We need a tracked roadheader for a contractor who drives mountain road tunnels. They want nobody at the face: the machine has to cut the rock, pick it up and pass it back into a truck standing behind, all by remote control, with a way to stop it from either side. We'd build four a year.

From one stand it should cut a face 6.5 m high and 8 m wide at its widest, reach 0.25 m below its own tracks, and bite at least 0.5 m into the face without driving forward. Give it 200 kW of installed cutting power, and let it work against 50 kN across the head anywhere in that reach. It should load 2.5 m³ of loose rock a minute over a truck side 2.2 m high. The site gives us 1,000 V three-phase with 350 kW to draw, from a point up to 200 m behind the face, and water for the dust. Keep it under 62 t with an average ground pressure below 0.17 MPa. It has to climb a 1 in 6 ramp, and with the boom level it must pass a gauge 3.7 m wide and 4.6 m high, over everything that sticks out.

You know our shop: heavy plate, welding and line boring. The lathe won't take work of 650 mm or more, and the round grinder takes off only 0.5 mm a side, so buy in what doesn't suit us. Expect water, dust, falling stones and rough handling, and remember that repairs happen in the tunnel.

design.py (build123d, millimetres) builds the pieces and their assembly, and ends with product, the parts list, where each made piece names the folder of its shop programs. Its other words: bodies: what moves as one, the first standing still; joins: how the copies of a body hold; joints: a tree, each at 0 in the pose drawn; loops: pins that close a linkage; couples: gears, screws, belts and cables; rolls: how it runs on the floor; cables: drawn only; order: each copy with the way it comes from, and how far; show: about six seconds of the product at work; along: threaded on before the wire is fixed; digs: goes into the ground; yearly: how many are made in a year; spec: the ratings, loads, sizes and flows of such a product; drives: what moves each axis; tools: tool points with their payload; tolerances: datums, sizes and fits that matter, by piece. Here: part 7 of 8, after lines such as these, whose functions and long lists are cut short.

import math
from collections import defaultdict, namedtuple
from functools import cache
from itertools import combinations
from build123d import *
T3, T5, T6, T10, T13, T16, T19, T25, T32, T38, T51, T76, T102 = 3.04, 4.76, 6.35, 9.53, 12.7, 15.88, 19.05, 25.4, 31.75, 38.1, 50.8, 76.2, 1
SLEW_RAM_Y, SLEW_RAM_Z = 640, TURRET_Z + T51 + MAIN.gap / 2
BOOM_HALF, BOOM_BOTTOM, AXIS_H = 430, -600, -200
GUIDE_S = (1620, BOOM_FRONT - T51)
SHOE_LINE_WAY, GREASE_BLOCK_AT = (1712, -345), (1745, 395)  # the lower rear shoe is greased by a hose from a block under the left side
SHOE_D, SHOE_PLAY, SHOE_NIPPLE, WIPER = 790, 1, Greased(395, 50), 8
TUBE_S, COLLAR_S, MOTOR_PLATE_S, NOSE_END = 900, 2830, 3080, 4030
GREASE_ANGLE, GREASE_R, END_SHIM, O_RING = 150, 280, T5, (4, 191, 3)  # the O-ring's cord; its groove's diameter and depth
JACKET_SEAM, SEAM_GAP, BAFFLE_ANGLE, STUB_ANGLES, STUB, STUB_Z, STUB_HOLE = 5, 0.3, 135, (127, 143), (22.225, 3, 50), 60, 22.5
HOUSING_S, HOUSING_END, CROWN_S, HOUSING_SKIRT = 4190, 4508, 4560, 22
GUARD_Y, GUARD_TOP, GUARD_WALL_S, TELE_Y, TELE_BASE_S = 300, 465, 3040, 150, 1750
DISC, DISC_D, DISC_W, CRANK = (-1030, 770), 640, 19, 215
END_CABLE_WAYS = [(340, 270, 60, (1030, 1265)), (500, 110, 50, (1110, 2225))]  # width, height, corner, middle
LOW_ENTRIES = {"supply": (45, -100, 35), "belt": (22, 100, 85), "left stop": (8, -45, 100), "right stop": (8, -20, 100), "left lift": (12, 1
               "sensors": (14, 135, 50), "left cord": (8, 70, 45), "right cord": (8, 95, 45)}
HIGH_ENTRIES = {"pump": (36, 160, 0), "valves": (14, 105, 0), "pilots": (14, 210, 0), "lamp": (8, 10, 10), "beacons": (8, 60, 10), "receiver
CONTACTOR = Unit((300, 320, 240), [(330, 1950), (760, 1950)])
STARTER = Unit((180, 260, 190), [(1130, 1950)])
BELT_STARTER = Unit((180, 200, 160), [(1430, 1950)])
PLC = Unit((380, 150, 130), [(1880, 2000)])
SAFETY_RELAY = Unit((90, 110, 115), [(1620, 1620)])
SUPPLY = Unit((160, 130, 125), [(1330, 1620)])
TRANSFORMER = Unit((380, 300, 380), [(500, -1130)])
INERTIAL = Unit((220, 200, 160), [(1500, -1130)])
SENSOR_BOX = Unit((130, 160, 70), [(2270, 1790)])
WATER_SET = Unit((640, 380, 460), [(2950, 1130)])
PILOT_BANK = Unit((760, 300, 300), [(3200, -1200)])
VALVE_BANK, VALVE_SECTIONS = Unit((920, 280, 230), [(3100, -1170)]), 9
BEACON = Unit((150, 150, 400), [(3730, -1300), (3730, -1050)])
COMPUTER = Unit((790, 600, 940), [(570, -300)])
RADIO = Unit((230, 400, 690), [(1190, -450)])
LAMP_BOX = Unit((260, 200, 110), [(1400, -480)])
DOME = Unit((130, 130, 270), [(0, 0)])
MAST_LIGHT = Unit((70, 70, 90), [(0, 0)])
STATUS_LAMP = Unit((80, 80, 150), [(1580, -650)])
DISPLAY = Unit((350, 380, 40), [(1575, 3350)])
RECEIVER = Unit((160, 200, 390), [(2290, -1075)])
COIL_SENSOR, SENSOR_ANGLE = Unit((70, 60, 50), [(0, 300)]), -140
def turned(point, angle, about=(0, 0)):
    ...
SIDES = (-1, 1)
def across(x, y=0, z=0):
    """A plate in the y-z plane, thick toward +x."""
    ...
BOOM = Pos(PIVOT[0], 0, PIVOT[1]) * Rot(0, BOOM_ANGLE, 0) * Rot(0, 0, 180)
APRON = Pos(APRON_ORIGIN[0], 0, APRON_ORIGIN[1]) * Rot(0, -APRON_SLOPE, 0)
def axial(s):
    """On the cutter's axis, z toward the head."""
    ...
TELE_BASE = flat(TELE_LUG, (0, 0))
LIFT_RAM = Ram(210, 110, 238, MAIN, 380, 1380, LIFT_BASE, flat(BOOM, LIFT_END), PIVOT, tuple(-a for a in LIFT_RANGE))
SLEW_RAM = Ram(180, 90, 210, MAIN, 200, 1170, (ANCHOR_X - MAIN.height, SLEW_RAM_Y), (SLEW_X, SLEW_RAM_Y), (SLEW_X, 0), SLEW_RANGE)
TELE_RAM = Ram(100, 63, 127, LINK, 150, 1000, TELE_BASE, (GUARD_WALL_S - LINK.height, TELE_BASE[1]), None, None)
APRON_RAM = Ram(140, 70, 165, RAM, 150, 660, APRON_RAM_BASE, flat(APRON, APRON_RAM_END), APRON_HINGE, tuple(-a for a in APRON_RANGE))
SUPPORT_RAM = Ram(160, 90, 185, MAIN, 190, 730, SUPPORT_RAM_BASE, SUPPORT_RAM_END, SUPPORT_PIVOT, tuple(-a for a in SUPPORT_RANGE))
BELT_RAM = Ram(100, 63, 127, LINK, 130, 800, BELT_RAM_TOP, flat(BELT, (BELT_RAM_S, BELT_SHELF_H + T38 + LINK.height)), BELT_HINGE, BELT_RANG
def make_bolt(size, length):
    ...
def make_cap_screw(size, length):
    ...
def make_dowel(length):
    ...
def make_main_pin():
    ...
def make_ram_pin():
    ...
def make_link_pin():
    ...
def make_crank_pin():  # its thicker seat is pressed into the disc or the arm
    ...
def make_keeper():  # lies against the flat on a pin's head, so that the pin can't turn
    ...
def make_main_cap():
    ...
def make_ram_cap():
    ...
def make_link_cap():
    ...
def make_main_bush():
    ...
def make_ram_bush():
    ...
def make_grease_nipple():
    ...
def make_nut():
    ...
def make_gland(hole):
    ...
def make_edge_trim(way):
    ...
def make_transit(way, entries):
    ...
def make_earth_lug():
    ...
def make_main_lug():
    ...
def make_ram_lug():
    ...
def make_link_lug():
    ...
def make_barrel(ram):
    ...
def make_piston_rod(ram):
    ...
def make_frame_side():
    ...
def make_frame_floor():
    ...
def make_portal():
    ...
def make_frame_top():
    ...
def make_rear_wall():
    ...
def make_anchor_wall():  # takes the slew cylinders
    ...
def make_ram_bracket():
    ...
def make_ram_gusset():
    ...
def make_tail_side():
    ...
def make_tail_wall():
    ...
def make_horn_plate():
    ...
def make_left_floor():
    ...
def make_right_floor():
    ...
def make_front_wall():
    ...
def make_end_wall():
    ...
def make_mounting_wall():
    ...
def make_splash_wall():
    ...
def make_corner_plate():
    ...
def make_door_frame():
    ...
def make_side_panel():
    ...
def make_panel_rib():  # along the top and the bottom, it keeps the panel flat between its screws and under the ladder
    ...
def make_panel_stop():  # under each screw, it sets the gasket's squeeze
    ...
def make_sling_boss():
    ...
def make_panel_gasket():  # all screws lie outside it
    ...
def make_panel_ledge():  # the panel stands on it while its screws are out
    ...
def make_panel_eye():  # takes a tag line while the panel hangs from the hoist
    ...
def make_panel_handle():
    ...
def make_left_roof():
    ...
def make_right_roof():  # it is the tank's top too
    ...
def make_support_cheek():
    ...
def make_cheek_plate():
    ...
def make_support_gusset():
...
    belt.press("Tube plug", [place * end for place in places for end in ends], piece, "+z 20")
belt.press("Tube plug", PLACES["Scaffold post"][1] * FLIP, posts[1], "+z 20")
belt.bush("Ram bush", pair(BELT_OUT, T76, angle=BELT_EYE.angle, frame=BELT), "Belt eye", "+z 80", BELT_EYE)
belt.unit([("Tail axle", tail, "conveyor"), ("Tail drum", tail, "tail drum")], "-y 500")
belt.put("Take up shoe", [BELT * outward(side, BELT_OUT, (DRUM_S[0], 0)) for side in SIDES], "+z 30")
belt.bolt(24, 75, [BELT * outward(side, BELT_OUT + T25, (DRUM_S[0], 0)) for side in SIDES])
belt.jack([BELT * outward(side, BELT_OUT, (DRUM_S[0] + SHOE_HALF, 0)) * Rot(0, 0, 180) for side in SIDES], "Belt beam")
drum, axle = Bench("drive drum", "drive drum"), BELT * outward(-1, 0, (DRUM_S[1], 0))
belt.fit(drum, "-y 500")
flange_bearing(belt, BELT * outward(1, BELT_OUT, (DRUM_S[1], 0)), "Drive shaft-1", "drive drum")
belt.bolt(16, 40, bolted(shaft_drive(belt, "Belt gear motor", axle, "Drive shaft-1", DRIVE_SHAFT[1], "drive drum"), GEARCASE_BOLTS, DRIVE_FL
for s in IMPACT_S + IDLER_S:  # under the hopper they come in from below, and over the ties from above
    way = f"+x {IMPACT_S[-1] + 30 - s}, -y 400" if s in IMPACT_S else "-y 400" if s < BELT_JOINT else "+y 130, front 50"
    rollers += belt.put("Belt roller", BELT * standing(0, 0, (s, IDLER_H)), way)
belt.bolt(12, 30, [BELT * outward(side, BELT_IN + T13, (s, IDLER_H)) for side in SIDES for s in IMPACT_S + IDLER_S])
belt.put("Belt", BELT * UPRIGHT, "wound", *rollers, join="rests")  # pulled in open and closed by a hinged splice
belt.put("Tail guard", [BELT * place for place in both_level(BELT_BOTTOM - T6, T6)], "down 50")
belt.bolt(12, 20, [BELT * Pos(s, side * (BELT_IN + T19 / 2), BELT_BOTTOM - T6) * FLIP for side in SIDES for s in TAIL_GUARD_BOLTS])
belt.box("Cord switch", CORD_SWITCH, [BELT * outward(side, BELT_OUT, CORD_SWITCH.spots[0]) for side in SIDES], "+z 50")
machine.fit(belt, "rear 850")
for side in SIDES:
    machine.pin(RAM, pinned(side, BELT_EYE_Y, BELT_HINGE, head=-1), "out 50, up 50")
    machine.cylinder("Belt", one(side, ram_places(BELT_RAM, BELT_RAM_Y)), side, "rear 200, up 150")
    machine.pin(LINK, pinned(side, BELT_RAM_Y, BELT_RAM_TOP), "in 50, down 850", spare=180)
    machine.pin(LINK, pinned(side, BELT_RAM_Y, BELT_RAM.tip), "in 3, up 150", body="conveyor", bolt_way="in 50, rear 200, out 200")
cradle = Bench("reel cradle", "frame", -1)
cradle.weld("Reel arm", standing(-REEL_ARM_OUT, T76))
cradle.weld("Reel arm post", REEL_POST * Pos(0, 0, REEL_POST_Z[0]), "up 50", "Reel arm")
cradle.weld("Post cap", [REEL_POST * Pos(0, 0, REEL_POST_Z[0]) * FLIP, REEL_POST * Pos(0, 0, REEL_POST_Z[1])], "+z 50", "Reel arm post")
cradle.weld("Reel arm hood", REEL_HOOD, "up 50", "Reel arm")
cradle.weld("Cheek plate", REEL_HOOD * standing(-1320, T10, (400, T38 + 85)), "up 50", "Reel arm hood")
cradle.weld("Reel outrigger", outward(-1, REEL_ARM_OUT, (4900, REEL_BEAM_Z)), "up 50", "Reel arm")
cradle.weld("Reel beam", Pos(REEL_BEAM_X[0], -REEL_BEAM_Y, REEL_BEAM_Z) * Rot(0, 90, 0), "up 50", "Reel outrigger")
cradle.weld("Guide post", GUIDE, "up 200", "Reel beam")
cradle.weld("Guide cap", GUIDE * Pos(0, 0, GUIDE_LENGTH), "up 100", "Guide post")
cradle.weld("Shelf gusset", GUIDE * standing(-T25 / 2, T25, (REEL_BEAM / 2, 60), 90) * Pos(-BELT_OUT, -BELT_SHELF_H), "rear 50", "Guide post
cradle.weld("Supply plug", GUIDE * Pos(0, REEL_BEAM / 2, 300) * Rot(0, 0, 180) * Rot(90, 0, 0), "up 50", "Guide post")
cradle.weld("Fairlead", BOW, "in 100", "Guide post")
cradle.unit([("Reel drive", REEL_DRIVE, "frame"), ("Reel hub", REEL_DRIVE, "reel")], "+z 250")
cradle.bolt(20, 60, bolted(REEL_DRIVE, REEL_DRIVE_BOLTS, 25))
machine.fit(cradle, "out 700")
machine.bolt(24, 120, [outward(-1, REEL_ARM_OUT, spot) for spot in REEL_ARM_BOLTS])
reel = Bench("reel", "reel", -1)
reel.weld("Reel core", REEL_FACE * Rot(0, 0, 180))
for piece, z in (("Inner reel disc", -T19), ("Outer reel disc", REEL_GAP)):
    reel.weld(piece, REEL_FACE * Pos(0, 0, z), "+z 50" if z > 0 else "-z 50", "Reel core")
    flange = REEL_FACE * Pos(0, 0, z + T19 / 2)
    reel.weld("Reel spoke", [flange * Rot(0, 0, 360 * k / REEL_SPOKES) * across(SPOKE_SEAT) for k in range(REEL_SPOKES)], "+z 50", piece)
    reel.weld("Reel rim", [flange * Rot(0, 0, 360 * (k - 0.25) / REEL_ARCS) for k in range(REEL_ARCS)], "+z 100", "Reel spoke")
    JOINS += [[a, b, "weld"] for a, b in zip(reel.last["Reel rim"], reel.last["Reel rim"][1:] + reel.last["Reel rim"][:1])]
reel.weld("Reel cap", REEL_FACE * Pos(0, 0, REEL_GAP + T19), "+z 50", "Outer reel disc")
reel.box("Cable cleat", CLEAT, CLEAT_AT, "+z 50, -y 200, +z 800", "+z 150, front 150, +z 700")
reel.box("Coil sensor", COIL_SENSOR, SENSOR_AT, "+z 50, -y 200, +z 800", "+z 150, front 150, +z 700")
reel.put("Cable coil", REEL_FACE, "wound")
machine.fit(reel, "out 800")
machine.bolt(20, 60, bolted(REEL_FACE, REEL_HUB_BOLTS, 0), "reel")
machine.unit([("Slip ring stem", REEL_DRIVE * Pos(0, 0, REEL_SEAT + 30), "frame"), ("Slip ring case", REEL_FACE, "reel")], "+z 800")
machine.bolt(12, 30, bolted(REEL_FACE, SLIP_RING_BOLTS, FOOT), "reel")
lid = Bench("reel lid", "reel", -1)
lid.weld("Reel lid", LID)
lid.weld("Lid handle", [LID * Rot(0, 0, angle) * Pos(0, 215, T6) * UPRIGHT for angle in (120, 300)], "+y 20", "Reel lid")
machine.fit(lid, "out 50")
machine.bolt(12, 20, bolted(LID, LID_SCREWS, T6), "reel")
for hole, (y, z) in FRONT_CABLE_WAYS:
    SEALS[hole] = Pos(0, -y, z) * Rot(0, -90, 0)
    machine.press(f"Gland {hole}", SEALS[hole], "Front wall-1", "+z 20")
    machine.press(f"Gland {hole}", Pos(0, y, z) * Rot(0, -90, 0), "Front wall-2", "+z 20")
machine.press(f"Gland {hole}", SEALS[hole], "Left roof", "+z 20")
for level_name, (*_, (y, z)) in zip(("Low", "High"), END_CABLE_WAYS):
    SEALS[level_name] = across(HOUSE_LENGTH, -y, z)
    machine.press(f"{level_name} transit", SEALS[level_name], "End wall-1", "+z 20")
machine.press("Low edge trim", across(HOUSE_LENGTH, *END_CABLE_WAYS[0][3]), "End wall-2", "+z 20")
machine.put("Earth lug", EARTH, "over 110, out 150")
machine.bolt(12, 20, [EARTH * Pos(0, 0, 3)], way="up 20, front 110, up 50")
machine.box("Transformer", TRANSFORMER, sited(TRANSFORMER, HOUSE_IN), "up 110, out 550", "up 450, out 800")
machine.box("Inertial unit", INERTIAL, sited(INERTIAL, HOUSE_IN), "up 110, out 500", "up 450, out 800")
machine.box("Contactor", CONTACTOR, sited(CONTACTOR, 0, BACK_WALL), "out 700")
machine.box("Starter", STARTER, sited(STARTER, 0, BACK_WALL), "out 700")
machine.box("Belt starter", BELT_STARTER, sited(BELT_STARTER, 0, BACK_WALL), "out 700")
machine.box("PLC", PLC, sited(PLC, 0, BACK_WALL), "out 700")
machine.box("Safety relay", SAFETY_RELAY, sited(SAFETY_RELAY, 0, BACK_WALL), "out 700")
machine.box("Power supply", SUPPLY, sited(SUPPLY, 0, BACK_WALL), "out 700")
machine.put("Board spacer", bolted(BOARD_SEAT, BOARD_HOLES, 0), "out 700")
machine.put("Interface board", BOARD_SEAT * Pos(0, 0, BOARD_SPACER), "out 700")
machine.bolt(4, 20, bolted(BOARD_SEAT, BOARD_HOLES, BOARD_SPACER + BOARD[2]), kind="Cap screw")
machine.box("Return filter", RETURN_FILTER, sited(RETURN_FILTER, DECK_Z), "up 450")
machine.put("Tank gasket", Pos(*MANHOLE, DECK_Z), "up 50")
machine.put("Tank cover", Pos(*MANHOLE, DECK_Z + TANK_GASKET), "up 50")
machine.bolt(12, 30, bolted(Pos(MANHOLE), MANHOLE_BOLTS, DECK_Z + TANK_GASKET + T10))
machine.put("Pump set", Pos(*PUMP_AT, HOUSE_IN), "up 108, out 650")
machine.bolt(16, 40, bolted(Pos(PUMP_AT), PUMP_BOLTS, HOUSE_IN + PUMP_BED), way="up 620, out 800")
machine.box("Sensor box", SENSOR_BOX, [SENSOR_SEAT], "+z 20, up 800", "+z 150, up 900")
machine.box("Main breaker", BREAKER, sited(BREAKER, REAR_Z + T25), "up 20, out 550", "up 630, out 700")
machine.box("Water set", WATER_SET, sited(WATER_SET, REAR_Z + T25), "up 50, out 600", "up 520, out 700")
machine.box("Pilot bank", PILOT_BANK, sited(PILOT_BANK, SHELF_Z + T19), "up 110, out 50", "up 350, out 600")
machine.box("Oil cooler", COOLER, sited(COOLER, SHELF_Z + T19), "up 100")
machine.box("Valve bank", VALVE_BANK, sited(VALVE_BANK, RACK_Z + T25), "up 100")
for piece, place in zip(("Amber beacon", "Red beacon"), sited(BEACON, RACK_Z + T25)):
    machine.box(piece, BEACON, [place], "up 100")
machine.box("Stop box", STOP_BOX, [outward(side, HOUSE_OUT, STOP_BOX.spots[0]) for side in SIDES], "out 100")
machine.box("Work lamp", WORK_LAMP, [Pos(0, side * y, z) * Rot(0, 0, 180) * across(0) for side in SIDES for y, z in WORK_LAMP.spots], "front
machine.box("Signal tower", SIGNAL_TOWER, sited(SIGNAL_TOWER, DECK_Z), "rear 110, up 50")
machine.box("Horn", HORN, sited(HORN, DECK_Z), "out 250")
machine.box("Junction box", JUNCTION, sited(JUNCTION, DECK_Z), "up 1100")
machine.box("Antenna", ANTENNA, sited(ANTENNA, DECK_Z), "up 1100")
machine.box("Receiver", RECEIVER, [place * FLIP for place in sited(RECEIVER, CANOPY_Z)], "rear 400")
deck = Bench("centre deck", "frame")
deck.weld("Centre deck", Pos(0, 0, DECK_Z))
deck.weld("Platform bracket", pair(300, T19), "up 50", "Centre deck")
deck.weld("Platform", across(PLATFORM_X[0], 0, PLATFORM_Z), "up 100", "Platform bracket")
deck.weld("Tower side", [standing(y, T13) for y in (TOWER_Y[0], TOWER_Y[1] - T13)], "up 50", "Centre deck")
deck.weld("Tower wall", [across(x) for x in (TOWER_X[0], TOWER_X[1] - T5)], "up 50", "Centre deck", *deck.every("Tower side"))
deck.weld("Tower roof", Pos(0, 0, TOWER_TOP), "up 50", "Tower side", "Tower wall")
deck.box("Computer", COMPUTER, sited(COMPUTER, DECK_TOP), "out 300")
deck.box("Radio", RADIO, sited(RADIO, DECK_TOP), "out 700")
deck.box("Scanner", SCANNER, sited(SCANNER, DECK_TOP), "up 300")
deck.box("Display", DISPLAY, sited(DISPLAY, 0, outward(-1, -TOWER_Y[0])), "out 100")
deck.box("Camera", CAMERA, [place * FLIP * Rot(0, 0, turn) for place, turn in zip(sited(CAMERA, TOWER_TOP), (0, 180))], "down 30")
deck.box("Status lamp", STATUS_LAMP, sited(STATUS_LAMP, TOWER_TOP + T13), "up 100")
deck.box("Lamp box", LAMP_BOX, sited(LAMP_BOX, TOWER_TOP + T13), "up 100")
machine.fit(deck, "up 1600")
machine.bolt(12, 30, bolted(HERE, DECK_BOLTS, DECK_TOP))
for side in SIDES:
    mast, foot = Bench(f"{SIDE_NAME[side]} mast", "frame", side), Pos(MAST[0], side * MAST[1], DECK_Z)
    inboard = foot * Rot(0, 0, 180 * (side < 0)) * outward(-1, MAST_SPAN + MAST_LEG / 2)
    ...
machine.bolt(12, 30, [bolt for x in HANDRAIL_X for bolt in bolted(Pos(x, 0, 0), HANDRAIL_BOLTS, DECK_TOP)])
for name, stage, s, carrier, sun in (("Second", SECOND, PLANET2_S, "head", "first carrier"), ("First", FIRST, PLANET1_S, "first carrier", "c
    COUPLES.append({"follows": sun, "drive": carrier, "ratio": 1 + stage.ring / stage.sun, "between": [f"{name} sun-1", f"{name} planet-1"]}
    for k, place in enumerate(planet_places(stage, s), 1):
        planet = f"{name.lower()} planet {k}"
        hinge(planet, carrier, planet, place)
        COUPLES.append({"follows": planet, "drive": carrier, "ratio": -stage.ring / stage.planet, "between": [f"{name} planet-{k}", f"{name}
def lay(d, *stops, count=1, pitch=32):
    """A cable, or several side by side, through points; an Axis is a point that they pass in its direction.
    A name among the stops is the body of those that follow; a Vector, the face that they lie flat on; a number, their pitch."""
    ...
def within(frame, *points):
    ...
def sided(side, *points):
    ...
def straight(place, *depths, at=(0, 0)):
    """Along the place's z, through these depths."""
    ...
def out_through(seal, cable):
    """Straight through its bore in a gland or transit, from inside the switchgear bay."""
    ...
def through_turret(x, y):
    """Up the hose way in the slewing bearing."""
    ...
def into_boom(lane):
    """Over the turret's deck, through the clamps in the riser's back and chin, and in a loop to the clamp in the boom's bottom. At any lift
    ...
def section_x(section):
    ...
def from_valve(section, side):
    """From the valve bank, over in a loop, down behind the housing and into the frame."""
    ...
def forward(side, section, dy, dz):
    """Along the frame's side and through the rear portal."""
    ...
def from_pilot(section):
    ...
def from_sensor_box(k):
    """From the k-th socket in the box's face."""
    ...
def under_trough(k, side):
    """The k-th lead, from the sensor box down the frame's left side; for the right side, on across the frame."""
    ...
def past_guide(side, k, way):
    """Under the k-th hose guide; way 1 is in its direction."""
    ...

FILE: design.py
lay(25, "slide", *within(STUBS[0], (0, 0, STUB[2]), (0, 0, 130)), *within(BOOM, (3380, -260, 260), (3230, -262, 300), (3140, -250, 300), (3130, -190, 300)))
for side in SIDES:
    name, flat_on_side = SIDE_NAME[side], Vector(0, 1, 0)
    down_the_riser = [Vector(0, 0, 1), 60, *sided(side, (-290, 330, 2270), (-590, 480, 2283), (-645, 640, 2288), (-645, 725, 2280)), flat_on_side,
                      *sided(side, (-650, 765, 2200), (-670, 732, 2050)), past_guide(side, 0, -1), *sided(side, (-970, 735, 1660), (-1200, 752, 1545), (-1410, 700, 1680)), past_guide(side, 1, 1),
                      *sided(side, (-1420, 676, 2360)), past_guide(side, 2, 1), 40, *sided(side, (-1650, 690, 2520), (-1700, 720, 2330), (-1820, 720, 2150), (-1930, 720, 2290)),
                      f"{name} lift barrel", *sided(side, (-1930, 720, 2500), (-1975, 720, 2593))]
    lay(25, *forward(side, 0, 0, 15), *sided(side, (40, 480, 1370), (-120, 240, 1560)), *through_turret(30, side * 115), *sided(side, (-135, 165, 2256)), *down_the_riser, count=2)
    lay(12, (1950, -939, 1980), (1990, -1060, 1850), (2060, -1040, 1450), *out_through("Low", f"{name} lift"), (2275, -930, 1385), (2260, -700, 1390), *[(2150, 300, 1300)] * (side > 0),
        *sided(side, (1900, 600, 1300), (700, 620, 1190), (300, 620, 1190), (80, 500, 1400), (-70, 240, 1570)), *through_turret(65, side * 125), *sided(side, (-110, 185, 2256)), *down_the_riser)
    lay(8, *under_trough(2 + (side > 0), side), *sided(side, (1950, 670, 1520), (1620, 660, 1660), (1500, 640, 1810)), f"{name} slew barrel", (1490, side * SLEW_RAM_Y, 1947))
    lay(8, *under_trough(4 + (side > 0), side), *sided(side, (1800, 520, 1330), (700, 560, 1215), (300, 570, 1210), (110, 470, 1450), (-160, 210, 1610)),
        *through_turret(-45, side * 135), *sided(side, (-225, 160, 2255), (-560, 320, 2260), (-1000, 400, 2300), (-1200, 440, 2600), (-1190, 450, 2880)), Axis((-1370, side * 450, 3090), (-0.9, 0, 0.45)),
        "boom", *within(BOOM, *sided(-side, (250, 450, 200), (700, 420, 225), (1300, 300, 290), (1600, 60, 330), (1850, 30, 350))), f"{name} telescope barrel", *within(BOOM, (1960, -side * (TELE_Y - 63), TELE_BASE[1])))
    lay(8, *under_trough(6 + (side > 0), side), *sided(side, (1800, 600, 1260), (1300, 630, 1180), (700, 630, 1145), (300, 630, 1145), (-600, 630, 1170), (-700, 630, 1170), (-850, 680, 1210), (-905, 770, 1280)),
        f"{name} apron barrel", (-910, side * 857, 1297))
    behind_wall = [(2900, -600, 1300), (2920, 0, 1290), (2930, 600, 1300)] if side > 0 else [(2950, -680, 1480)]
    lay(8, *from_sensor_box(8 + (side > 0)), (2420, -500 + 8 * side, 1840), (2620, -560 + 8 * side, 1650), *behind_wall, *sided(side, (3100, 760, 1410), (3300, 880, 1380), (3490, 1020, 1300), (3535, 1090, 1130), (3545, 1100, 980)),
        f"{name} support barrel", *sided(side, (3590, 1170, 900), (3600, 1247, 888)))
    over_trough = [(4300, -560, 2400), (4350, 0, 2420), (4330, 480, 2380)] if side > 0 else []
    lay(8, *from_sensor_box(10 + (side > 0)), (2450, -560, 1950 + 6 * side), (3400, -660, 2050 + 6 * side), (4050, -660, 2300 + 6 * side), *over_trough, f"{name} belt barrel", (4325, side * 600, 2240))
    lay(25, *from_valve(1, side), *[(2200, -480, 1330), (2120, 250, 1300)] * (side > 0), *sided(side, (1950, 600, 1480), (1550, 640, 1620), (1410, 640, 1800)), f"{name} slew barrel", (1400, side * SLEW_RAM_Y, 1947), count=2)
    lay(19, *forward(side, 2, 0, -15), *sided(side, (20, 470, 1340), (-260, 200, 1570)), *through_turret(-120, side * 60), *sided(side, (-325, 68, 2255)), 40, Vector(0, 0, 1), *into_boom(side * 70),
        *within(BOOM, *sided(-side, (345, 70, -100), (430, 75, 120), (700, 130, 290))), 24, *within(BOOM, *sided(-side, (1100, 230, 340), (1600, 262, 370))), f"{name} telescope barrel",
        *within(BOOM, *sided(-side, (1900, 265, 370), (1990, 255, TELE_BASE[1]), (2040, 214, TELE_BASE[1]))), count=2, pitch=24)
    lay(19, *forward(side, 3, 28, -42), *sided(side, (-600, 590, 1180), (-700, 590, 1180), (-880, 640, 1230), (-955, 760, 1280)), f"{name} apron barrel", (-960, side * 857, 1283), count=2, pitch=24)
    lay(25, *forward(side, 6 + (side > 0), -25, -45), *sided(side, (-600, 560, 1125), (-720, 560, 1125), (-1000, 690, 1060), (-1280, 760, 720)), "apron",
        *within(APRON, *sided(side, (-30, 760, -200), (-200, 760, -200), (-650, DISC[1], -230), (DISC[0] + 150, DISC[1], -230))), count=2)
    lay(25, *from_valve(4 + (side > 0), side)[:6 if side < 0 else 8], *([(2280, -880, 1150)] if side < 0 else [(2300, 0, 1150), (2290, 700, 1130)]), Vector(0, 1, 0),
        *sided(side, (2270, 815, 1000), (2240, 815, 750), (2225, 815, 568)), count=2)
    lay(19, *from_pilot(4 - (side > 0) * 3), *([(3390, -880, 1550)] if side < 0 else [(2980, -850, 1480), (2950, -740, 1340), (2950, 0, 1320), (2960, 740, 1330), (3150, 870, 1350)]),
        *sided(side, (3450, 1030, 1330), (3500, 1100, 1130), (3510, 1105, 980)), f"{name} support barrel", *sided(side, (3550, 1170, 900), (3560, 1247, 893)), count=2, pitch=24)
lay(25, (section_x(8), -1090, 2690), (3515, -1080, 2820), (3580, -850, 2900), (3750, 0, 2650), (3970, 480, 2450), "trough", (4000, 520, 2320), (4000, 520, 2204), count=2)
lay(19, *from_pilot(5)[:2], (3620, -1050, 2330), (3950, -950, 2200), (4350, -860, 2020), "left belt barrel", (4470, -780, 2003), (4480, -694, 2003), count=2, pitch=24)
lay(19, "left belt barrel", (4395, -566, 2270), "right belt barrel", (4395, 566, 2270), count=2, pitch=24)
lay(19, *from_pilot(2), (3100, -850, 1480), (3120, -740, 1360), (3400, -670, 1390), (4100, -690, 1380), (4480, -745, 1440), (4850, -745, 1520), (5100, -660, 1640), (5270, -650, 1750), (5310, -741, 1770), count=2, pitch=24)
lay(19, *from_pilot(0), (2800, -850, 1450), (2760, -740, 1230), (2760, 0, 1200), (2780, 740, 1230), (2800, 945, 1320), count=2, pitch=24)
lay(19, *from_pilot(3)[:2], (3263, -980, 2350), (3200, 0, 2350), (3150, 940, 2350), count=2, pitch=24)

# Grease
lay(6, "slide", *straight(axial(NOSE_END + T51), 0, 40, at=turned((GREASE_R, 0), GREASE_ANGLE)), *within(axial(HOUSING_S), (*turned((225, 0), GREASE_ANGLE), 40)),
    *straight(axial(HOUSING_PORT_S) * Rot(0, 0, GREASE_ANGLE) * across(0), HOUSING_PORT.rim + 15, HOUSING_PORT.rim))

lay(8, "boom", *straight(axial(GUIDE_S[0] + 1.5 * T51) * Rot(0, 0, 180 + SHOE_NIPPLE.angle) * across(0), SHOE_NIPPLE.rim, SHOE_NIPPLE.rim + 30), *straight(BOOM * Pos(*SHOE_LINE_WAY, BOOM_BOTTOM), 5, -40),
    *within(BOOM, (1700, -150, -760), (1700, 200, -750)), *straight(GREASE_BLOCK, T25 + 60, T25, at=(0, -27)))

if __name__ == "__main__":
    assembly = Compound(children=[
        *[place * make_frame_floor() for place in PLACES["Frame floor"]],  # Frame floor
        *[place * make_portal() for place in PLACES["Portal"]],  # Portal
        *[place * make_rear_wall() for place in PLACES["Rear wall"]],  # Rear wall
        *[place * make_main_lug() for place in PLACES["Main lug"]],  # Main lug
        *[place * make_link_lug() for place in PLACES["Link lug"]],  # Link lug
        *[place * make_frame_side() for place in PLACES["Frame side"]],  # Frame side
        *[place * make_frame_top() for place in PLACES["Frame top"]],  # Frame top
        *[place * make_anchor_wall() for place in PLACES["Anchor wall"]],  # Anchor wall
        *[place * make_ram_bracket() for place in PLACES["Ram bracket"]],  # Ram bracket
        *[place * make_ram_gusset() for place in PLACES["Ram gusset"]],  # Ram gusset
        *[place * make_ram_lug() for place in PLACES["Ram lug"]],  # Ram lug
        *[place * make_tail_side() for place in PLACES["Tail side"]],  # Tail side
        *[place * make_tail_wall() for place in PLACES["Tail wall"]],  # Tail wall
        *[place * make_horn_plate() for place in PLACES["Horn plate"]],  # Horn plate
        *[place * make_left_floor() for place in PLACES["Left floor"]],  # Left floor
        *[place * make_right_floor() for place in PLACES["Right floor"]],  # Right floor
        *[place * make_panel_ledge() for place in PLACES["Panel ledge"]],  # Panel ledge
        *[place * make_front_wall() for place in PLACES["Front wall"]],  # Front wall
        *[place * make_end_wall() for place in PLACES["End wall"]],  # End wall
        *[place * make_mounting_wall() for place in PLACES["Mounting wall"]],  # Mounting wall
        *[place * make_splash_wall() for place in PLACES["Splash wall"]],  # Splash wall
        *[place * make_corner_plate() for place in PLACES["Corner plate"]],  # Corner plate
        *[place * make_tank_floor() for place in PLACES["Tank floor"]],  # Tank floor
        *[place * make_tank_side() for place in PLACES["Tank side"]],  # Tank side
        *[place * make_suction_flange() for place in PLACES["Suction flange"]],  # Suction flange
        *[place * make_drain_plug() for place in PLACES["Drain plug"]],  # Drain plug
        *[place * make_door_frame() for place in PLACES["Door frame"]],  # Door frame
        *[place * make_left_roof() for place in PLACES["Left roof"]],  # Left roof
        *[place * make_right_roof() for place in PLACES["Right roof"]],  # Right roof
        *[place * make_front_rail() for place in PLACES["Front rail"]],  # Front rail
        *[place * make_rail_post() for place in PLACES["Rail post"]],  # Rail post
        *[place * make_long_mid_rail() for place in PLACES["Long mid rail"]],  # Long mid rail
        *[place * make_rear_rail() for place in PLACES["Rear rail"]],  # Rear rail
        *[place * make_short_mid_rail() for place in PLACES["Short mid rail"]],  # Short mid rail
        *[place * make_console_side() for place in PLACES["Console side"]],  # Console side
        *[place * make_console_front() for place in PLACES["Console front"]],  # Console front
        *[place * make_canopy() for place in PLACES["Canopy"]],  # Canopy
        *[place * make_canopy_fascia() for place in PLACES["Canopy fascia"]],  # Canopy fascia
        *[place * make_rear_floor() for place in PLACES["Rear floor"]],  # Rear floor
        *[place * make_support_gusset() for place in PLACES["Support gusset"]],  # Support gusset
        *[place * make_support_cheek() for place in PLACES["Support cheek"]],  # Support cheek
        *[place * make_cheek_plate() for place in PLACES["Cheek plate"]],  # Cheek plate
        *[place * make_rear_end_wall() for place in PLACES["Rear end wall"]],  # Rear end wall
        *[place * make_rear_panel() for place in PLACES["Rear panel"]],  # Rear panel
        *[place * make_shelf() for place in PLACES["Shelf"]],  # Shelf
        *[place * make_shelf_kerb() for place in PLACES["Shelf kerb"]],  # Shelf kerb
        *[place * make_rack_post() for place in PLACES["Rack post"]],  # Rack post
        *[place * make_rack_top() for place in PLACES["Rack top"]],  # Rack top
        *[place * make_track_web() for place in PLACES["Track web"]],  # Track web
        *[place * make_track_end() for place in PLACES["Track end"]],  # Track end
        *[place * make_track_rib() for place in PLACES["Track rib"]],  # Track rib
        *[place * make_track_arch() for place in PLACES["Track arch"]],  # Track arch
        *[place * make_track_face() for place in PLACES["Track face"]],  # Track face
        *[place * make_track_sole() for place in PLACES["Track sole"]],  # Track sole
        *[place * make_idler_rail() for place in PLACES["Idler rail"]],  # Idler rail
        *[place * make_track_stay() for place in PLACES["Track stay"]],  # Track stay
        *[place * make_track_top() for place in PLACES["Track top"]],  # Track top
        *[place * make_track_pad() for place in PLACES["Track pad"]],  # Track pad
        *[place * make_drive_plate() for place in PLACES["Drive plate"]],  # Drive plate
        *[place * make_drive_ring() for place in PLACES["Drive ring"]],  # Drive ring
        *[place * make_drive_cheek() for place in PLACES["Drive cheek"]],  # Drive cheek
        *[place * make_carrier_post() for place in PLACES["Carrier post"]],  # Carrier post
        *[place * make_track_gusset() for place in PLACES["Track gusset"]],  # Track gusset
        *[place * make_track_lip() for place in PLACES["Track lip"]],  # Track lip
        *[place * make_step() for place in PLACES["Step"]],  # Step
        *[place * make_hatch() for place in PLACES["Hatch"]],  # Hatch
        *[place * make_bolt(12, 30) for place in PLACES["Bolt M12x30"]],  # Bolt M12x30
        *[place * make_final_drive_case() for place in PLACES["Final drive case"]],  # Final drive case
        *[place * make_final_drive_hub() for place in PLACES["Final drive hub"]],  # Final drive hub
        *[place * make_bolt(20, 75) for place in PLACES["Bolt M20x75"]],  # Bolt M20x75
        *[place * make_sprocket() for place in PLACES["Sprocket"]],  # Sprocket
        *[place * make_bolt(20, 110) for place in PLACES["Bolt M20x110"]],  # Bolt M20x110
        *[place * make_idler_yoke() for place in PLACES["Idler yoke"]],  # Idler yoke
        *[place * make_idler_wheel() for place in PLACES["Idler wheel"]],  # Idler wheel
        *[place * make_bolt(24, 90) for place in PLACES["Bolt M24x90"]],  # Bolt M24x90
        *[place * make_slot_sleeve() for place in PLACES["Slot sleeve"]],  # Slot sleeve
        *[place * make_slot_washer() for place in PLACES["Slot washer"]],  # Slot washer
        *[place * make_bolt(24, 75) for place in PLACES["Bolt M24x75"]],  # Bolt M24x75
        *[place * make_track_roller() for place in PLACES["Track roller"]],  # Track roller
        *[place * make_bolt(20, 60) for place in PLACES["Bolt M20x60"]],  # Bolt M20x60
        *[place * make_carrier_roller() for place in PLACES["Carrier roller"]],  # Carrier roller
        *[place * make_track() for place in PLACES["Track"]],  # Track
        *[place * make_support_arm() for place in PLACES["Support arm"]],  # Support arm
        *[place * make_support_ear() for place in PLACES["Support ear"]],  # Support ear
        *[place * make_support_foot() for place in PLACES["Support foot"]],  # Support foot
        *[place * make_main_bush() for place in PLACES["Main bush"]],  # Main bush
        *[place * make_grease_nipple() for place in PLACES["Grease nipple"]],  # Grease nipple
        *[place * make_barrel(SUPPORT_RAM) for place in PLACES["Support barrel"]],  # Support barrel
        *[place * make_piston_rod(SUPPORT_RAM) for place in PLACES["Support rod"]],  # Support rod
        *[place * make_keeper() for place in PLACES["Keeper"]],  # Keeper
        *[place * make_main_pin() for place in PLACES["Main pin"]],  # Main pin
        *[place * make_main_cap() for place in PLACES["Main cap"]],  # Main cap
        *[place * make_bolt(20, 40) for place in PLACES["Bolt M20x40"]],  # Bolt M20x40
        *[place * make_turret_base() for place in PLACES["Turret base"]],  # Turret base
        *[place * make_turret_drum() for place in PLACES["Turret drum"]],  # Turret drum
        *[place * make_turret_wall() for place in PLACES["Turret wall"]],  # Turret wall
        *[place * make_slew_lug() for place in PLACES["Slew lug"]],  # Slew lug
        *[place * make_turret_deck() for place in PLACES["Turret deck"]],  # Turret deck
        *[place * make_turret_cheek() for place in PLACES["Turret cheek"]],  # Turret cheek
        *[place * make_turret_filler() for place in PLACES["Turret filler"]],  # Turret filler
        *[place * make_turret_lid() for place in PLACES["Turret lid"]],  # Turret lid
        *[place * make_hose_guide() for place in PLACES["Hose guide"]],  # Hose guide
        *[place * make_slewing_outer_ring() for place in PLACES["Slewing outer ring"]],  # Slewing outer ring
        *[place * make_slewing_inner_ring() for place in PLACES["Slewing inner ring"]],  # Slewing inner ring
        *[place * make_bolt(24, 140) for place in PLACES["Bolt M24x140"]],  # Bolt M24x140
        *[place * make_barrel(SLEW_RAM) for place in PLACES["Slew barrel"]],  # Slew barrel
        *[place * make_piston_rod(SLEW_RAM) for place in PLACES["Slew rod"]],  # Slew rod
        *[place * make_bolt(24, 120) for place in PLACES["Bolt M24x120"]],  # Bolt M24x120
        *[place * make_riser_back() for place in PLACES["Riser back"]],  # Riser back
        *[place * make_riser_web() for place in PLACES["Riser web"]],  # Riser web
        *[place * make_riser_side() for place in PLACES["Riser side"]],  # Riser side
        *[place * make_riser_chin() for place in PLACES["Riser chin"]],  # Riser chin
        *[place * make_hose_clamp() for place in PLACES["Hose clamp"]],  # Hose clamp
        *[place * make_cable_clamp() for place in PLACES["Cable clamp"]],  # Cable clamp
        *[place * make_ram_pin() for place in PLACES["Ram pin"]],  # Ram pin
        *[place * make_ram_cap() for place in PLACES["Ram cap"]],  # Ram cap
        *[place * make_post_cap() for place in PLACES["Post cap"]],  # Post cap
        *[place * make_bolt(16, 40) for place in PLACES["Bolt M16x40"]],  # Bolt M16x40
        *[place * make_boom_bottom() for place in PLACES["Boom bottom"]],  # Boom bottom
        *[place * make_boom_end() for place in PLACES["Boom end"]],  # Boom end
        *[place * make_grease_block() for place in PLACES["Grease block"]],  # Grease block
        *[place * make_guide_plate() for place in PLACES["Guide plate"]],  # Guide plate
        *[place * make_boom_side() for place in PLACES["Boom side"]],  # Boom side
        *[place * make_lug_spacer() for place in PLACES["Lug spacer"]],  # Lug spacer
        *[place * make_pivot_lug() for place in PLACES["Pivot lug"]],  # Pivot lug
        *[place * make_ear_pad() for place in PLACES["Ear pad"]],  # Ear pad
        *[place * make_lift_ear() for place in PLACES["Lift ear"]],  # Lift ear
        *[place * make_boom_rib() for place in PLACES["Boom rib"]],  # Boom rib
        *[place * make_boom_soffit() for place in PLACES["Boom soffit"]],  # Boom soffit
        *[place * make_boom_cheek() for place in PLACES["Boom cheek"]],  # Boom cheek
        *[place * make_wiper_cover() for place in PLACES["Wiper cover"]],  # Wiper cover
        *[place * make_boom_top() for place in PLACES["Boom top"]],  # Boom top
        *[place * make_rubbing_plate() for place in PLACES["Rubbing plate"]],  # Rubbing plate
        *[place * make_belly_guard() for place in PLACES["Belly guard"]],  # Belly guard
        *[place * make_hood_side() for place in PLACES["Hood side"]],  # Hood side
        *[place * make_hood_roof() for place in PLACES["Hood roof"]],  # Hood roof
        *[place * make_fin() for place in PLACES["Fin"]],  # Fin
        *[place * make_fin_top() for place in PLACES["Fin top"]],  # Fin top
        *[place * make_link_cap() for place in PLACES["Link cap"]],  # Link cap
        *[place * make_guide_shoe() for place in PLACES["Guide shoe"]],  # Guide shoe
        *[place * make_bolt(20, 90) for place in PLACES["Bolt M20x90"]],  # Bolt M20x90
        *[place * make_slide_wiper() for place in PLACES["Slide wiper"]],  # Slide wiper
        *[place * make_barrel(TELE_RAM) for place in PLACES["Telescope barrel"]],  # Telescope barrel
        *[place * make_piston_rod(TELE_RAM) for place in PLACES["Telescope rod"]],  # Telescope rod
        *[place * make_link_pin() for place in PLACES["Link pin"]],  # Link pin
        *[place * make_ram_cover() for place in PLACES["Ram cover"]],  # Ram cover
        *[place * make_bolt(12, 20) for place in PLACES["Bolt M12x20"]],  # Bolt M12x20
        *[place * make_barrel(LIFT_RAM) for place in PLACES["Lift barrel"]],  # Lift barrel
        *[place * make_piston_rod(LIFT_RAM) for place in PLACES["Lift rod"]],  # Lift rod
        *[place * make_head_shell() for place in PLACES["Head shell"]],  # Head shell
        *[place * make_head_rim() for place in PLACES["Head rim"]],  # Head rim
        *[place * make_head_crown() for place in PLACES["Head crown"]],  # Head crown
        *[place * make_crown_plug() for place in PLACES["Crown plug"]],  # Crown plug
        *[place * make_crown_cap() for place in PLACES["Crown cap"]],  # Crown cap
        *[place * make_vane() for place in PLACES["Vane"]],  # Vane
        *[place * make_wear_bar() for place in PLACES["Wear bar"]],  # Wear bar
        *[place * make_pick_holder() for place in PLACES["Pick holder"]],  # Pick holder
        *[place * make_pick() for place in PLACES["Pick"]],  # Pick
        *[place * make_nose_flange() for place in PLACES["Nose flange"]],  # Nose flange
        *[place * make_gear_sleeve() for place in PLACES["Gear sleeve"]],  # Gear sleeve
        *[place * make_nose() for place in PLACES["Nose"]],  # Nose
        *[place * make_jacket_baffle() for place in PLACES["Jacket baffle"]],  # Jacket baffle
        *[place * make_water_jacket() for place in PLACES["Water jacket"]],  # Water jacket
        *[place * make_water_stub() for place in PLACES["Water stub"]],  # Water stub
        *[place * make_oil_plug() for place in PLACES["Oil plug"]],  # Oil plug
        *[place * make_nose_plate() for place in PLACES["Nose plate"]],  # Nose plate
        *[place * make_breather() for place in PLACES["Breather"]],  # Breather
        *[place * make_neck() for place in PLACES["Neck"]],  # Neck
        *[place * make_spindle_housing() for place in PLACES["Spindle housing"]],  # Spindle housing
        *[place * make_bearing_cup() for place in PLACES["Bearing cup"]],  # Bearing cup
        *[place * make_bearing_cone() for place in PLACES["Bearing cone"]],  # Bearing cone
        *[place * make_spindle_seal() for place in PLACES["Spindle seal"]],  # Spindle seal
        *[place * make_spindle() for place in PLACES["Spindle"]],  # Spindle
        *[place * make_bearing_shim() for place in PLACES["Bearing shim"]],  # Bearing shim
        *[place * make_retainer() for place in PLACES["Retainer"]],  # Retainer
        *[place * make_cap_screw(10, 45) for place in PLACES["Cap screw M10x45"]],  # Cap screw M10x45
        *[place * make_crown_o_ring() for place in PLACES["Crown O-ring"]],  # Crown O-ring
        *[place * make_cap_screw(24, 110) for place in PLACES["Cap screw M24x110"]],  # Cap screw M24x110
        *[place * make_quill_shim() for place in PLACES["Quill shim"]],  # Quill shim
        *[place * make_quill() for place in PLACES["Quill"]],  # Quill
        *[place * make_quill_sleeve() for place in PLACES["Quill sleeve"]],  # Quill sleeve
        *[place * make_sleeve_shim() for place in PLACES["Sleeve shim"]],  # Sleeve shim
        *[place * make_second_carrier() for place in PLACES["Second carrier"]],  # Second carrier
        *[place * make_second_planet() for place in PLACES["Second planet"]],  # Second planet
        *[place * make_needle_bearing() for place in PLACES["Needle bearing"]],  # Needle bearing
        *[place * make_planet_washer() for place in PLACES["Planet washer"]],  # Planet washer
        *[place * make_second_planet_pin() for place in PLACES["Second planet pin"]],  # Second planet pin
        *[place * make_second_ring() for place in PLACES["Second ring"]],  # Second ring
        *[place * make_second_sun() for place in PLACES["Second sun"]],  # Second sun
        *[place * make_thrust_pin() for place in PLACES["Thrust pin"]],  # Thrust pin
        *[place * make_thin_spacer() for place in PLACES["Thin spacer"]],  # Thin spacer
        *[place * make_oil_dam() for place in PLACES["Oil dam"]],  # Oil dam
        *[place * make_thick_spacer() for place in PLACES["Thick spacer"]],  # Thick spacer
        *[place * make_dowel(180) for place in PLACES["Dowel 25x180"]],  # Dowel 25x180
        *[place * make_first_carrier() for place in PLACES["First carrier"]],  # First carrier
        *[place * make_first_planet() for place in PLACES["First planet"]],  # First planet
        *[place * make_first_planet_pin() for place in PLACES["First planet pin"]],  # First planet pin
        *[place * make_first_ring() for place in PLACES["First ring"]],  # First ring
        *[place * make_motor_spacer() for place in PLACES["Motor spacer"]],  # Motor spacer
        *[place * make_thrust_ring() for place in PLACES["Thrust ring"]],  # Thrust ring
        *[place * make_motor_plate() for place in PLACES["Motor plate"]],  # Motor plate
        *[place * make_dowel(140) for place in PLACES["Dowel 25x140"]],  # Dowel 25x140
        *[place * make_bolt(20, 300) for place in PLACES["Bolt M20x300"]],  # Bolt M20x300
        *[place * make_first_sun() for place in PLACES["First sun"]],  # First sun
        *[place * make_cutter_stator() for place in PLACES["Cutter stator"]],  # Cutter stator
        *[place * make_cutter_rotor() for place in PLACES["Cutter rotor"]],  # Cutter rotor
        *[place * make_slide_tube() for place in PLACES["Slide tube"]],  # Slide tube
        *[place * make_collar_ring() for place in PLACES["Collar ring"]],  # Collar ring
        *[place * make_collar() for place in PLACES["Collar"]],  # Collar
        *[place * make_slide_key() for place in PLACES["Slide key"]],  # Slide key
        *[place * make_guard_wall() for place in PLACES["Guard wall"]],  # Guard wall
        *[place * make_guard_cheek() for place in PLACES["Guard cheek"]],  # Guard cheek
        *[place * make_guard_roof() for place in PLACES["Guard roof"]],  # Guard roof
        *[place * make_guard_block() for place in PLACES["Guard block"]],  # Guard block
        *[place * make_cap_screw(20, 85) for place in PLACES["Cap screw M20x85"]],  # Cap screw M20x85
        *[place * make_spray_bar() for place in PLACES["Spray bar"]],  # Spray bar
        *[place * make_apron_rib() for place in PLACES["Apron rib"]],  # Apron rib
        *[place * make_slot_wall() for place in PLACES["Slot wall"]],  # Slot wall
        *[place * make_apron_wall() for place in PLACES["Apron wall"]],  # Apron wall
        *[place * make_apron_arm() for place in PLACES["Apron arm"]],  # Apron arm
        *[place * make_apron_skirt() for place in PLACES["Apron skirt"]],  # Apron skirt
        *[place * make_apron_sill() for place in PLACES["Apron sill"]],  # Apron sill
        *[place * make_apron_deck() for place in PLACES["Apron deck"]],  # Apron deck
        *[place * make_gather_well() for place in PLACES["Gather well"]],  # Gather well
        *[place * make_gather_plate() for place in PLACES["Gather plate"]],  # Gather plate
        *[place * make_apron_bow() for place in PLACES["Apron bow"]],  # Apron bow
        *[place * make_apron_belly() for place in PLACES["Apron belly"]],  # Apron belly
        *[place * make_apron_lip() for place in PLACES["Apron lip"]],  # Apron lip
        *[place * make_apron_ear() for place in PLACES["Apron ear"]],  # Apron ear
        *[place * make_outer_back() for place in PLACES["Outer back"]],  # Outer back
        *[place * make_inner_back() for place in PLACES["Inner back"]],  # Inner back
        *[place * make_rocker_post() for place in PLACES["Rocker post"]],  # Rocker post
        *[place * make_barrel(APRON_RAM) for place in PLACES["Apron barrel"]],  # Apron barrel
        *[place * make_piston_rod(APRON_RAM) for place in PLACES["Apron rod"]],  # Apron rod
        *[place * make_trough_side() for place in PLACES["Trough side"]],  # Trough side
        *[place * make_trough_floor() for place in PLACES["Trough floor"]],  # Trough floor
        *[place * make_trough_pan() for place in PLACES["Trough pan"]],  # Trough pan
        *[place * make_trough_foot() for place in PLACES["Trough foot"]],  # Trough foot
        *[place * make_trough_head() for place in PLACES["Trough head"]],  # Trough head
        *[place * make_axle_sleeve() for place in PLACES["Axle sleeve"]],  # Axle sleeve
        *[place * make_trough_boot() for place in PLACES["Trough boot"]],  # Trough boot
        *[place * make_trough_lug() for place in PLACES["Trough lug"]],  # Trough lug
        *[place * make_chain_shaft() for place in PLACES["Chain shaft"]],  # Chain shaft
        *[place * make_key() for place in PLACES["Key"]],  # Key
        *[place * make_sprocket_hub() for place in PLACES["Sprocket hub"]],  # Sprocket hub
        *[place * make_chain_sprocket() for place in PLACES["Chain sprocket"]],  # Chain sprocket
        *[place * make_set_screw() for place in PLACES["Set screw"]],  # Set screw
        *[place * make_take_up_plate() for place in PLACES["Take up plate"]],  # Take up plate
        *[place * make_clamp_washer() for place in PLACES["Clamp washer"]],  # Clamp washer
        *[place * make_jack_block() for place in PLACES["Jack block"]],  # Jack block
        *[place * make_nut() for place in PLACES["Nut M16"]],  # Nut M16
        *[place * make_bolt(16, 120) for place in PLACES["Bolt M16x120"]],  # Bolt M16x120
        *[place * make_flange_bearing() for place in PLACES["Flange bearing"]],  # Flange bearing
        *[place * make_bearing_insert() for place in PLACES["Bearing insert"]],  # Bearing insert
        *[place * make_chain_motor() for place in PLACES["Chain motor"]],  # Chain motor
        *[place * make_hollow_shaft() for place in PLACES["Chain motor shaft"]],  # Chain motor shaft
        *[place * make_foot_drum() for place in PLACES["Foot drum"]],  # Foot drum
        *[place * make_foot_bush() for place in PLACES["Foot bush"]],  # Foot bush
        *[place * make_foot_seal() for place in PLACES["Foot seal"]],  # Foot seal
        *[place * make_scraper_chain() for place in PLACES["Scraper chain"]],  # Scraper chain
        *[place * make_foot_axle() for place in PLACES["Foot axle"]],  # Foot axle
        *[place * make_gather_motor() for place in PLACES["Gather motor"]],  # Gather motor
        *[place * make_gather_flange() for place in PLACES["Gather flange"]],  # Gather flange
        *[place * make_crank_disc() for place in PLACES["Crank disc"]],  # Crank disc
        *[place * make_crank_pin() for place in PLACES["Crank pin"]],  # Crank pin
        *[place * make_gathering_arm() for place in PLACES["Gathering arm"]],  # Gathering arm
        *[place * make_long_claw() for place in PLACES["Long claw"]],  # Long claw
        *[place * make_short_claw() for place in PLACES["Short claw"]],  # Short claw
        *[place * make_ram_bush() for place in PLACES["Ram bush"]],  # Ram bush
        *[place * make_rocker() for place in PLACES["Rocker"]],  # Rocker
        *[place * make_belt_beam() for place in PLACES["Belt beam"]],  # Belt beam
        *[place * make_belt_tie() for place in PLACES["Belt tie"]],  # Belt tie
        *[place * make_plough() for place in PLACES["Plough"]],  # Plough
        *[place * make_belt_head() for place in PLACES["Belt head"]],  # Belt head
        *[place * make_hopper_skirt() for place in PLACES["Hopper skirt"]],  # Hopper skirt
        *[place * make_hopper_back() for place in PLACES["Hopper back"]],  # Hopper back
        *[place * make_hopper_liner() for place in PLACES["Hopper liner"]],  # Hopper liner
        *[place * make_tail_skirt() for place in PLACES["Tail skirt"]],  # Tail skirt
        *[place * make_nip_guard() for place in PLACES["Nip guard"]],  # Nip guard
        *[place * make_belt_eye() for place in PLACES["Belt eye"]],  # Belt eye
        *[place * make_belt_shelf() for place in PLACES["Belt shelf"]],  # Belt shelf
        *[place * make_belt_flange() for place in PLACES["Belt flange"]],  # Belt flange
        *[place * make_belt_rib() for place in PLACES["Belt rib"]],  # Belt rib
        *[place * make_panel_eye() for place in PLACES["Panel eye"]],  # Panel eye
        *[place * make_shelf_gusset() for place in PLACES["Shelf gusset"]],  # Shelf gusset
        *[place * make_deflector() for place in PLACES["Deflector"]],  # Deflector
        *[place * make_scaffold_post() for place in PLACES["Scaffold post"]],  # Scaffold post
        *[place * make_scaffold_rail() for place in PLACES["Scaffold rail"]],  # Scaffold rail
        *[place * make_rail_clamp() for place in PLACES["Rail clamp"]],  # Rail clamp
        *[place * make_coupler(90) for place in PLACES["Fixed coupler"]],  # Fixed coupler
        *[place * make_coupler(-45) for place in PLACES["Swivel coupler"]],  # Swivel coupler
        *[place * make_scaffold_brace() for place in PLACES["Scaffold brace"]],  # Scaffold brace
        *[place * make_tube_plug() for place in PLACES["Tube plug"]],  # Tube plug
        *[place * make_tail_axle() for place in PLACES["Tail axle"]],  # Tail axle
        *[place * make_tail_drum() for place in PLACES["Tail drum"]],  # Tail drum
        *[place * make_take_up_shoe() for place in PLACES["Take up shoe"]],  # Take up shoe
        *[place * make_drive_shaft() for place in PLACES["Drive shaft"]],  # Drive shaft
        *[place * make_drum_end() for place in PLACES["Drum end"]],  # Drum end
        *[place * make_drum_shell() for place in PLACES["Drum shell"]],  # Drum shell
        *[place * make_belt_gear_motor() for place in PLACES["Belt gear motor"]],  # Belt gear motor
        *[place * make_hollow_shaft() for place in PLACES["Belt gear motor shaft"]],  # Belt gear motor shaft
        *[place * make_belt_roller() for place in PLACES["Belt roller"]],  # Belt roller
        *[place * make_belt() for place in PLACES["Belt"]],  # Belt

        *[place * make_tail_guard() for place in PLACES["Tail guard"]],  # Tail guard
        *[place * make_cord_switch() for place in PLACES["Cord switch"]],  # Cord switch
        *[place * make_barrel(BELT_RAM) for place in PLACES["Belt barrel"]],  # Belt barrel
        *[place * make_piston_rod(BELT_RAM) for place in PLACES["Belt rod"]],  # Belt rod
        *[place * make_reel_arm() for place in PLACES["Reel arm"]],  # Reel arm
        *[place * make_reel_arm_post() for place in PLACES["Reel arm post"]],  # Reel arm post
        *[place * make_reel_arm_hood() for place in PLACES["Reel arm hood"]],  # Reel arm hood
        *[place * make_reel_outrigger() for place in PLACES["Reel outrigger"]],  # Reel outrigger
        *[place * make_reel_beam() for place in PLACES["Reel beam"]],  # Reel beam
        *[place * make_guide_post() for place in PLACES["Guide post"]],  # Guide post
        *[place * make_guide_cap() for place in PLACES["Guide cap"]],  # Guide cap
        *[place * make_supply_plug() for place in PLACES["Supply plug"]],  # Supply plug
        *[place * make_fairlead() for place in PLACES["Fairlead"]],  # Fairlead
        *[place * make_reel_drive() for place in PLACES["Reel drive"]],  # Reel drive
        *[place * make_reel_hub() for place in PLACES["Reel hub"]],  # Reel hub
        *[place * make_reel_core() for place in PLACES["Reel core"]],  # Reel core
        *[place * make_inner_reel_disc() for place in PLACES["Inner reel disc"]],  # Inner reel disc
        *[place * make_reel_spoke() for place in PLACES["Reel spoke"]],  # Reel spoke
        *[place * make_reel_rim() for place in PLACES["Reel rim"]],  # Reel rim
        *[place * make_outer_reel_disc() for place in PLACES["Outer reel disc"]],  # Outer reel disc
        *[place * make_reel_cap() for place in PLACES["Reel cap"]],  # Reel cap
        *[place * make_cable_cleat() for place in PLACES["Cable cleat"]],  # Cable cleat
        *[place * make_box(COIL_SENSOR) for place in PLACES["Coil sensor"]],  # Coil sensor
        *[place * make_cable_coil() for place in PLACES["Cable coil"]],  # Cable coil
        *[place * make_slip_ring_stem() for place in PLACES["Slip ring stem"]],  # Slip ring stem
        *[place * make_slip_ring_case() for place in PLACES["Slip ring case"]],  # Slip ring case
        *[place * make_reel_lid() for place in PLACES["Reel lid"]],  # Reel lid
        *[place * make_lid_handle() for place in PLACES["Lid handle"]],  # Lid handle
        *[place * make_gland(40) for place in PLACES["Gland 40"]],  # Gland 40
        *[place * make_gland(100) for place in PLACES["Gland 100"]],  # Gland 100
        *[place * make_gland(70) for place in PLACES["Gland 70"]],  # Gland 70
        *[place * make_transit(END_CABLE_WAYS[0], LOW_ENTRIES) for place in PLACES["Low transit"]],  # Low transit
        *[place * make_transit(END_CABLE_WAYS[1], HIGH_ENTRIES) for place in PLACES["High transit"]],  # High transit
        *[place * make_edge_trim(END_CABLE_WAYS[0]) for place in PLACES["Low edge trim"]],  # Low edge trim
        *[place * make_earth_lug() for place in PLACES["Earth lug"]],  # Earth lug
        *[place * make_box(TRANSFORMER) for place in PLACES["Transformer"]],  # Transformer
        *[place * make_box(INERTIAL) for place in PLACES["Inertial unit"]],  # Inertial unit
        *[place * make_box(CONTACTOR) for place in PLACES["Contactor"]],  # Contactor
        *[place * make_box(STARTER) for place in PLACES["Starter"]],  # Starter
        *[place * make_box(BELT_STARTER) for place in PLACES["Belt starter"]],  # Belt starter
        *[place * make_box(PLC) for place in PLACES["PLC"]],  # PLC
        *[place * make_box(SAFETY_RELAY) for place in PLACES["Safety relay"]],  # Safety relay
        *[place * make_box(SUPPLY) for place in PLACES["Power supply"]],  # Power supply
        *[place * make_board_spacer() for place in PLACES["Board spacer"]],  # Board spacer
        *[place * make_interface_board() for place in PLACES["Interface board"]],  # Interface board
        *[place * make_cap_screw(4, 20) for place in PLACES["Cap screw M4x20"]],  # Cap screw M4x20
        *[place * make_return_filter() for place in PLACES["Return filter"]],  # Return filter
        *[place * make_tank_gasket() for place in PLACES["Tank gasket"]],  # Tank gasket
        *[place * make_tank_cover() for place in PLACES["Tank cover"]],  # Tank cover
        *[place * make_pump_set() for place in PLACES["Pump set"]],  # Pump set
        *[place * make_box(SENSOR_BOX) for place in PLACES["Sensor box"]],  # Sensor box
        *[place * make_breaker() for place in PLACES["Main breaker"]],  # Main breaker
        *[place * make_motor_set(WATER_SET) for place in PLACES["Water set"]],  # Water set
        *[place * make_valve_bank(PILOT_BANK, 6) for place in PLACES["Pilot bank"]],  # Pilot bank
        *[place * make_cooler() for place in PLACES["Oil cooler"]],  # Oil cooler
        *[place * make_valve_bank(VALVE_BANK, VALVE_SECTIONS) for place in PLACES["Valve bank"]],  # Valve bank
        *[place * make_lamp(BEACON) for place in PLACES["Amber beacon"]],  # Amber beacon
        *[place * make_lamp(BEACON) for place in PLACES["Red beacon"]],  # Red beacon
        *[place * make_stop_box() for place in PLACES["Stop box"]],  # Stop box
        *[place * make_work_lamp() for place in PLACES["Work lamp"]],  # Work lamp
        *[place * make_signal_tower() for place in PLACES["Signal tower"]],  # Signal tower
        *[place * make_horn() for place in PLACES["Horn"]],  # Horn
        *[place * make_junction_box() for place in PLACES["Junction box"]],  # Junction box
        *[place * make_antenna() for place in PLACES["Antenna"]],  # Antenna
        *[place * make_box(RECEIVER) for place in PLACES["Receiver"]],  # Receiver
        *[place * make_centre_deck() for place in PLACES["Centre deck"]],  # Centre deck
        *[place * make_platform_bracket() for place in PLACES["Platform bracket"]],  # Platform bracket
        *[place * make_platform() for place in PLACES["Platform"]],  # Platform
        *[place * make_tower_side() for place in PLACES["Tower side"]],  # Tower side
        *[place * make_tower_wall() for place in PLACES["Tower wall"]],  # Tower wall
        *[place * make_tower_roof() for place in PLACES["Tower roof"]],  # Tower roof
        *[place * make_cabinet(COMPUTER) for place in PLACES["Computer"]],  # Computer
        *[place * make_cabinet(RADIO) for place in PLACES["Radio"]],  # Radio
        *[place * make_scanner() for place in PLACES["Scanner"]],  # Scanner
        *[place * make_box(DISPLAY) for place in PLACES["Display"]],  # Display
        *[place * make_camera() for place in PLACES["Camera"]],  # Camera
        *[place * make_lamp(STATUS_LAMP) for place in PLACES["Status lamp"]],  # Status lamp
        *[place * make_box(LAMP_BOX) for place in PLACES["Lamp box"]],  # Lamp box
        *[place * make_mast_foot() for place in PLACES["Mast foot"]],  # Mast foot
        *[place * make_mast_leg() for place in PLACES["Mast leg"]],  # Mast leg
        *[place * make_mast_shelf() for place in PLACES["Mast shelf"]],  # Mast shelf
        *[place * make_mast_head() for place in PLACES["Mast head"]],  # Mast head
        *[place * make_prism_plate() for place in PLACES["Prism plate"]],  # Prism plate
        *[place * make_prisms() for place in PLACES["Prisms"]],  # Prisms
        *[place * make_lamp(DOME) for place in PLACES["Dome camera"]],  # Dome camera
        *[place * make_side_panel() for place in PLACES["Side panel"]],  # Side panel
        *[place * make_panel_handle() for place in PLACES["Panel handle"]],  # Panel handle
        *[place * make_panel_rib() for place in PLACES["Panel rib"]],  # Panel rib
        *[place * make_panel_stop() for place in PLACES["Panel stop"]],  # Panel stop
        *[place * make_sling_boss() for place in PLACES["Sling boss"]],  # Sling boss
        *[place * make_ladder_tie() for place in PLACES["Ladder tie"]],  # Ladder tie
        *[place * make_stringer() for place in PLACES["Stringer"]],  # Stringer
        *[place * make_rung() for place in PLACES["Rung"]],  # Rung
        *[place * make_handrail() for place in PLACES["Handrail"]],  # Handrail
        *[place * make_handrail_foot() for place in PLACES["Handrail foot"]],  # Handrail foot
        *[place * make_panel_gasket() for place in PLACES["Panel gasket"]],  # Panel gasket
        *[place * make_lamp(MAST_LIGHT) for place in PLACES["Mast light"]],  # Mast light
    ])
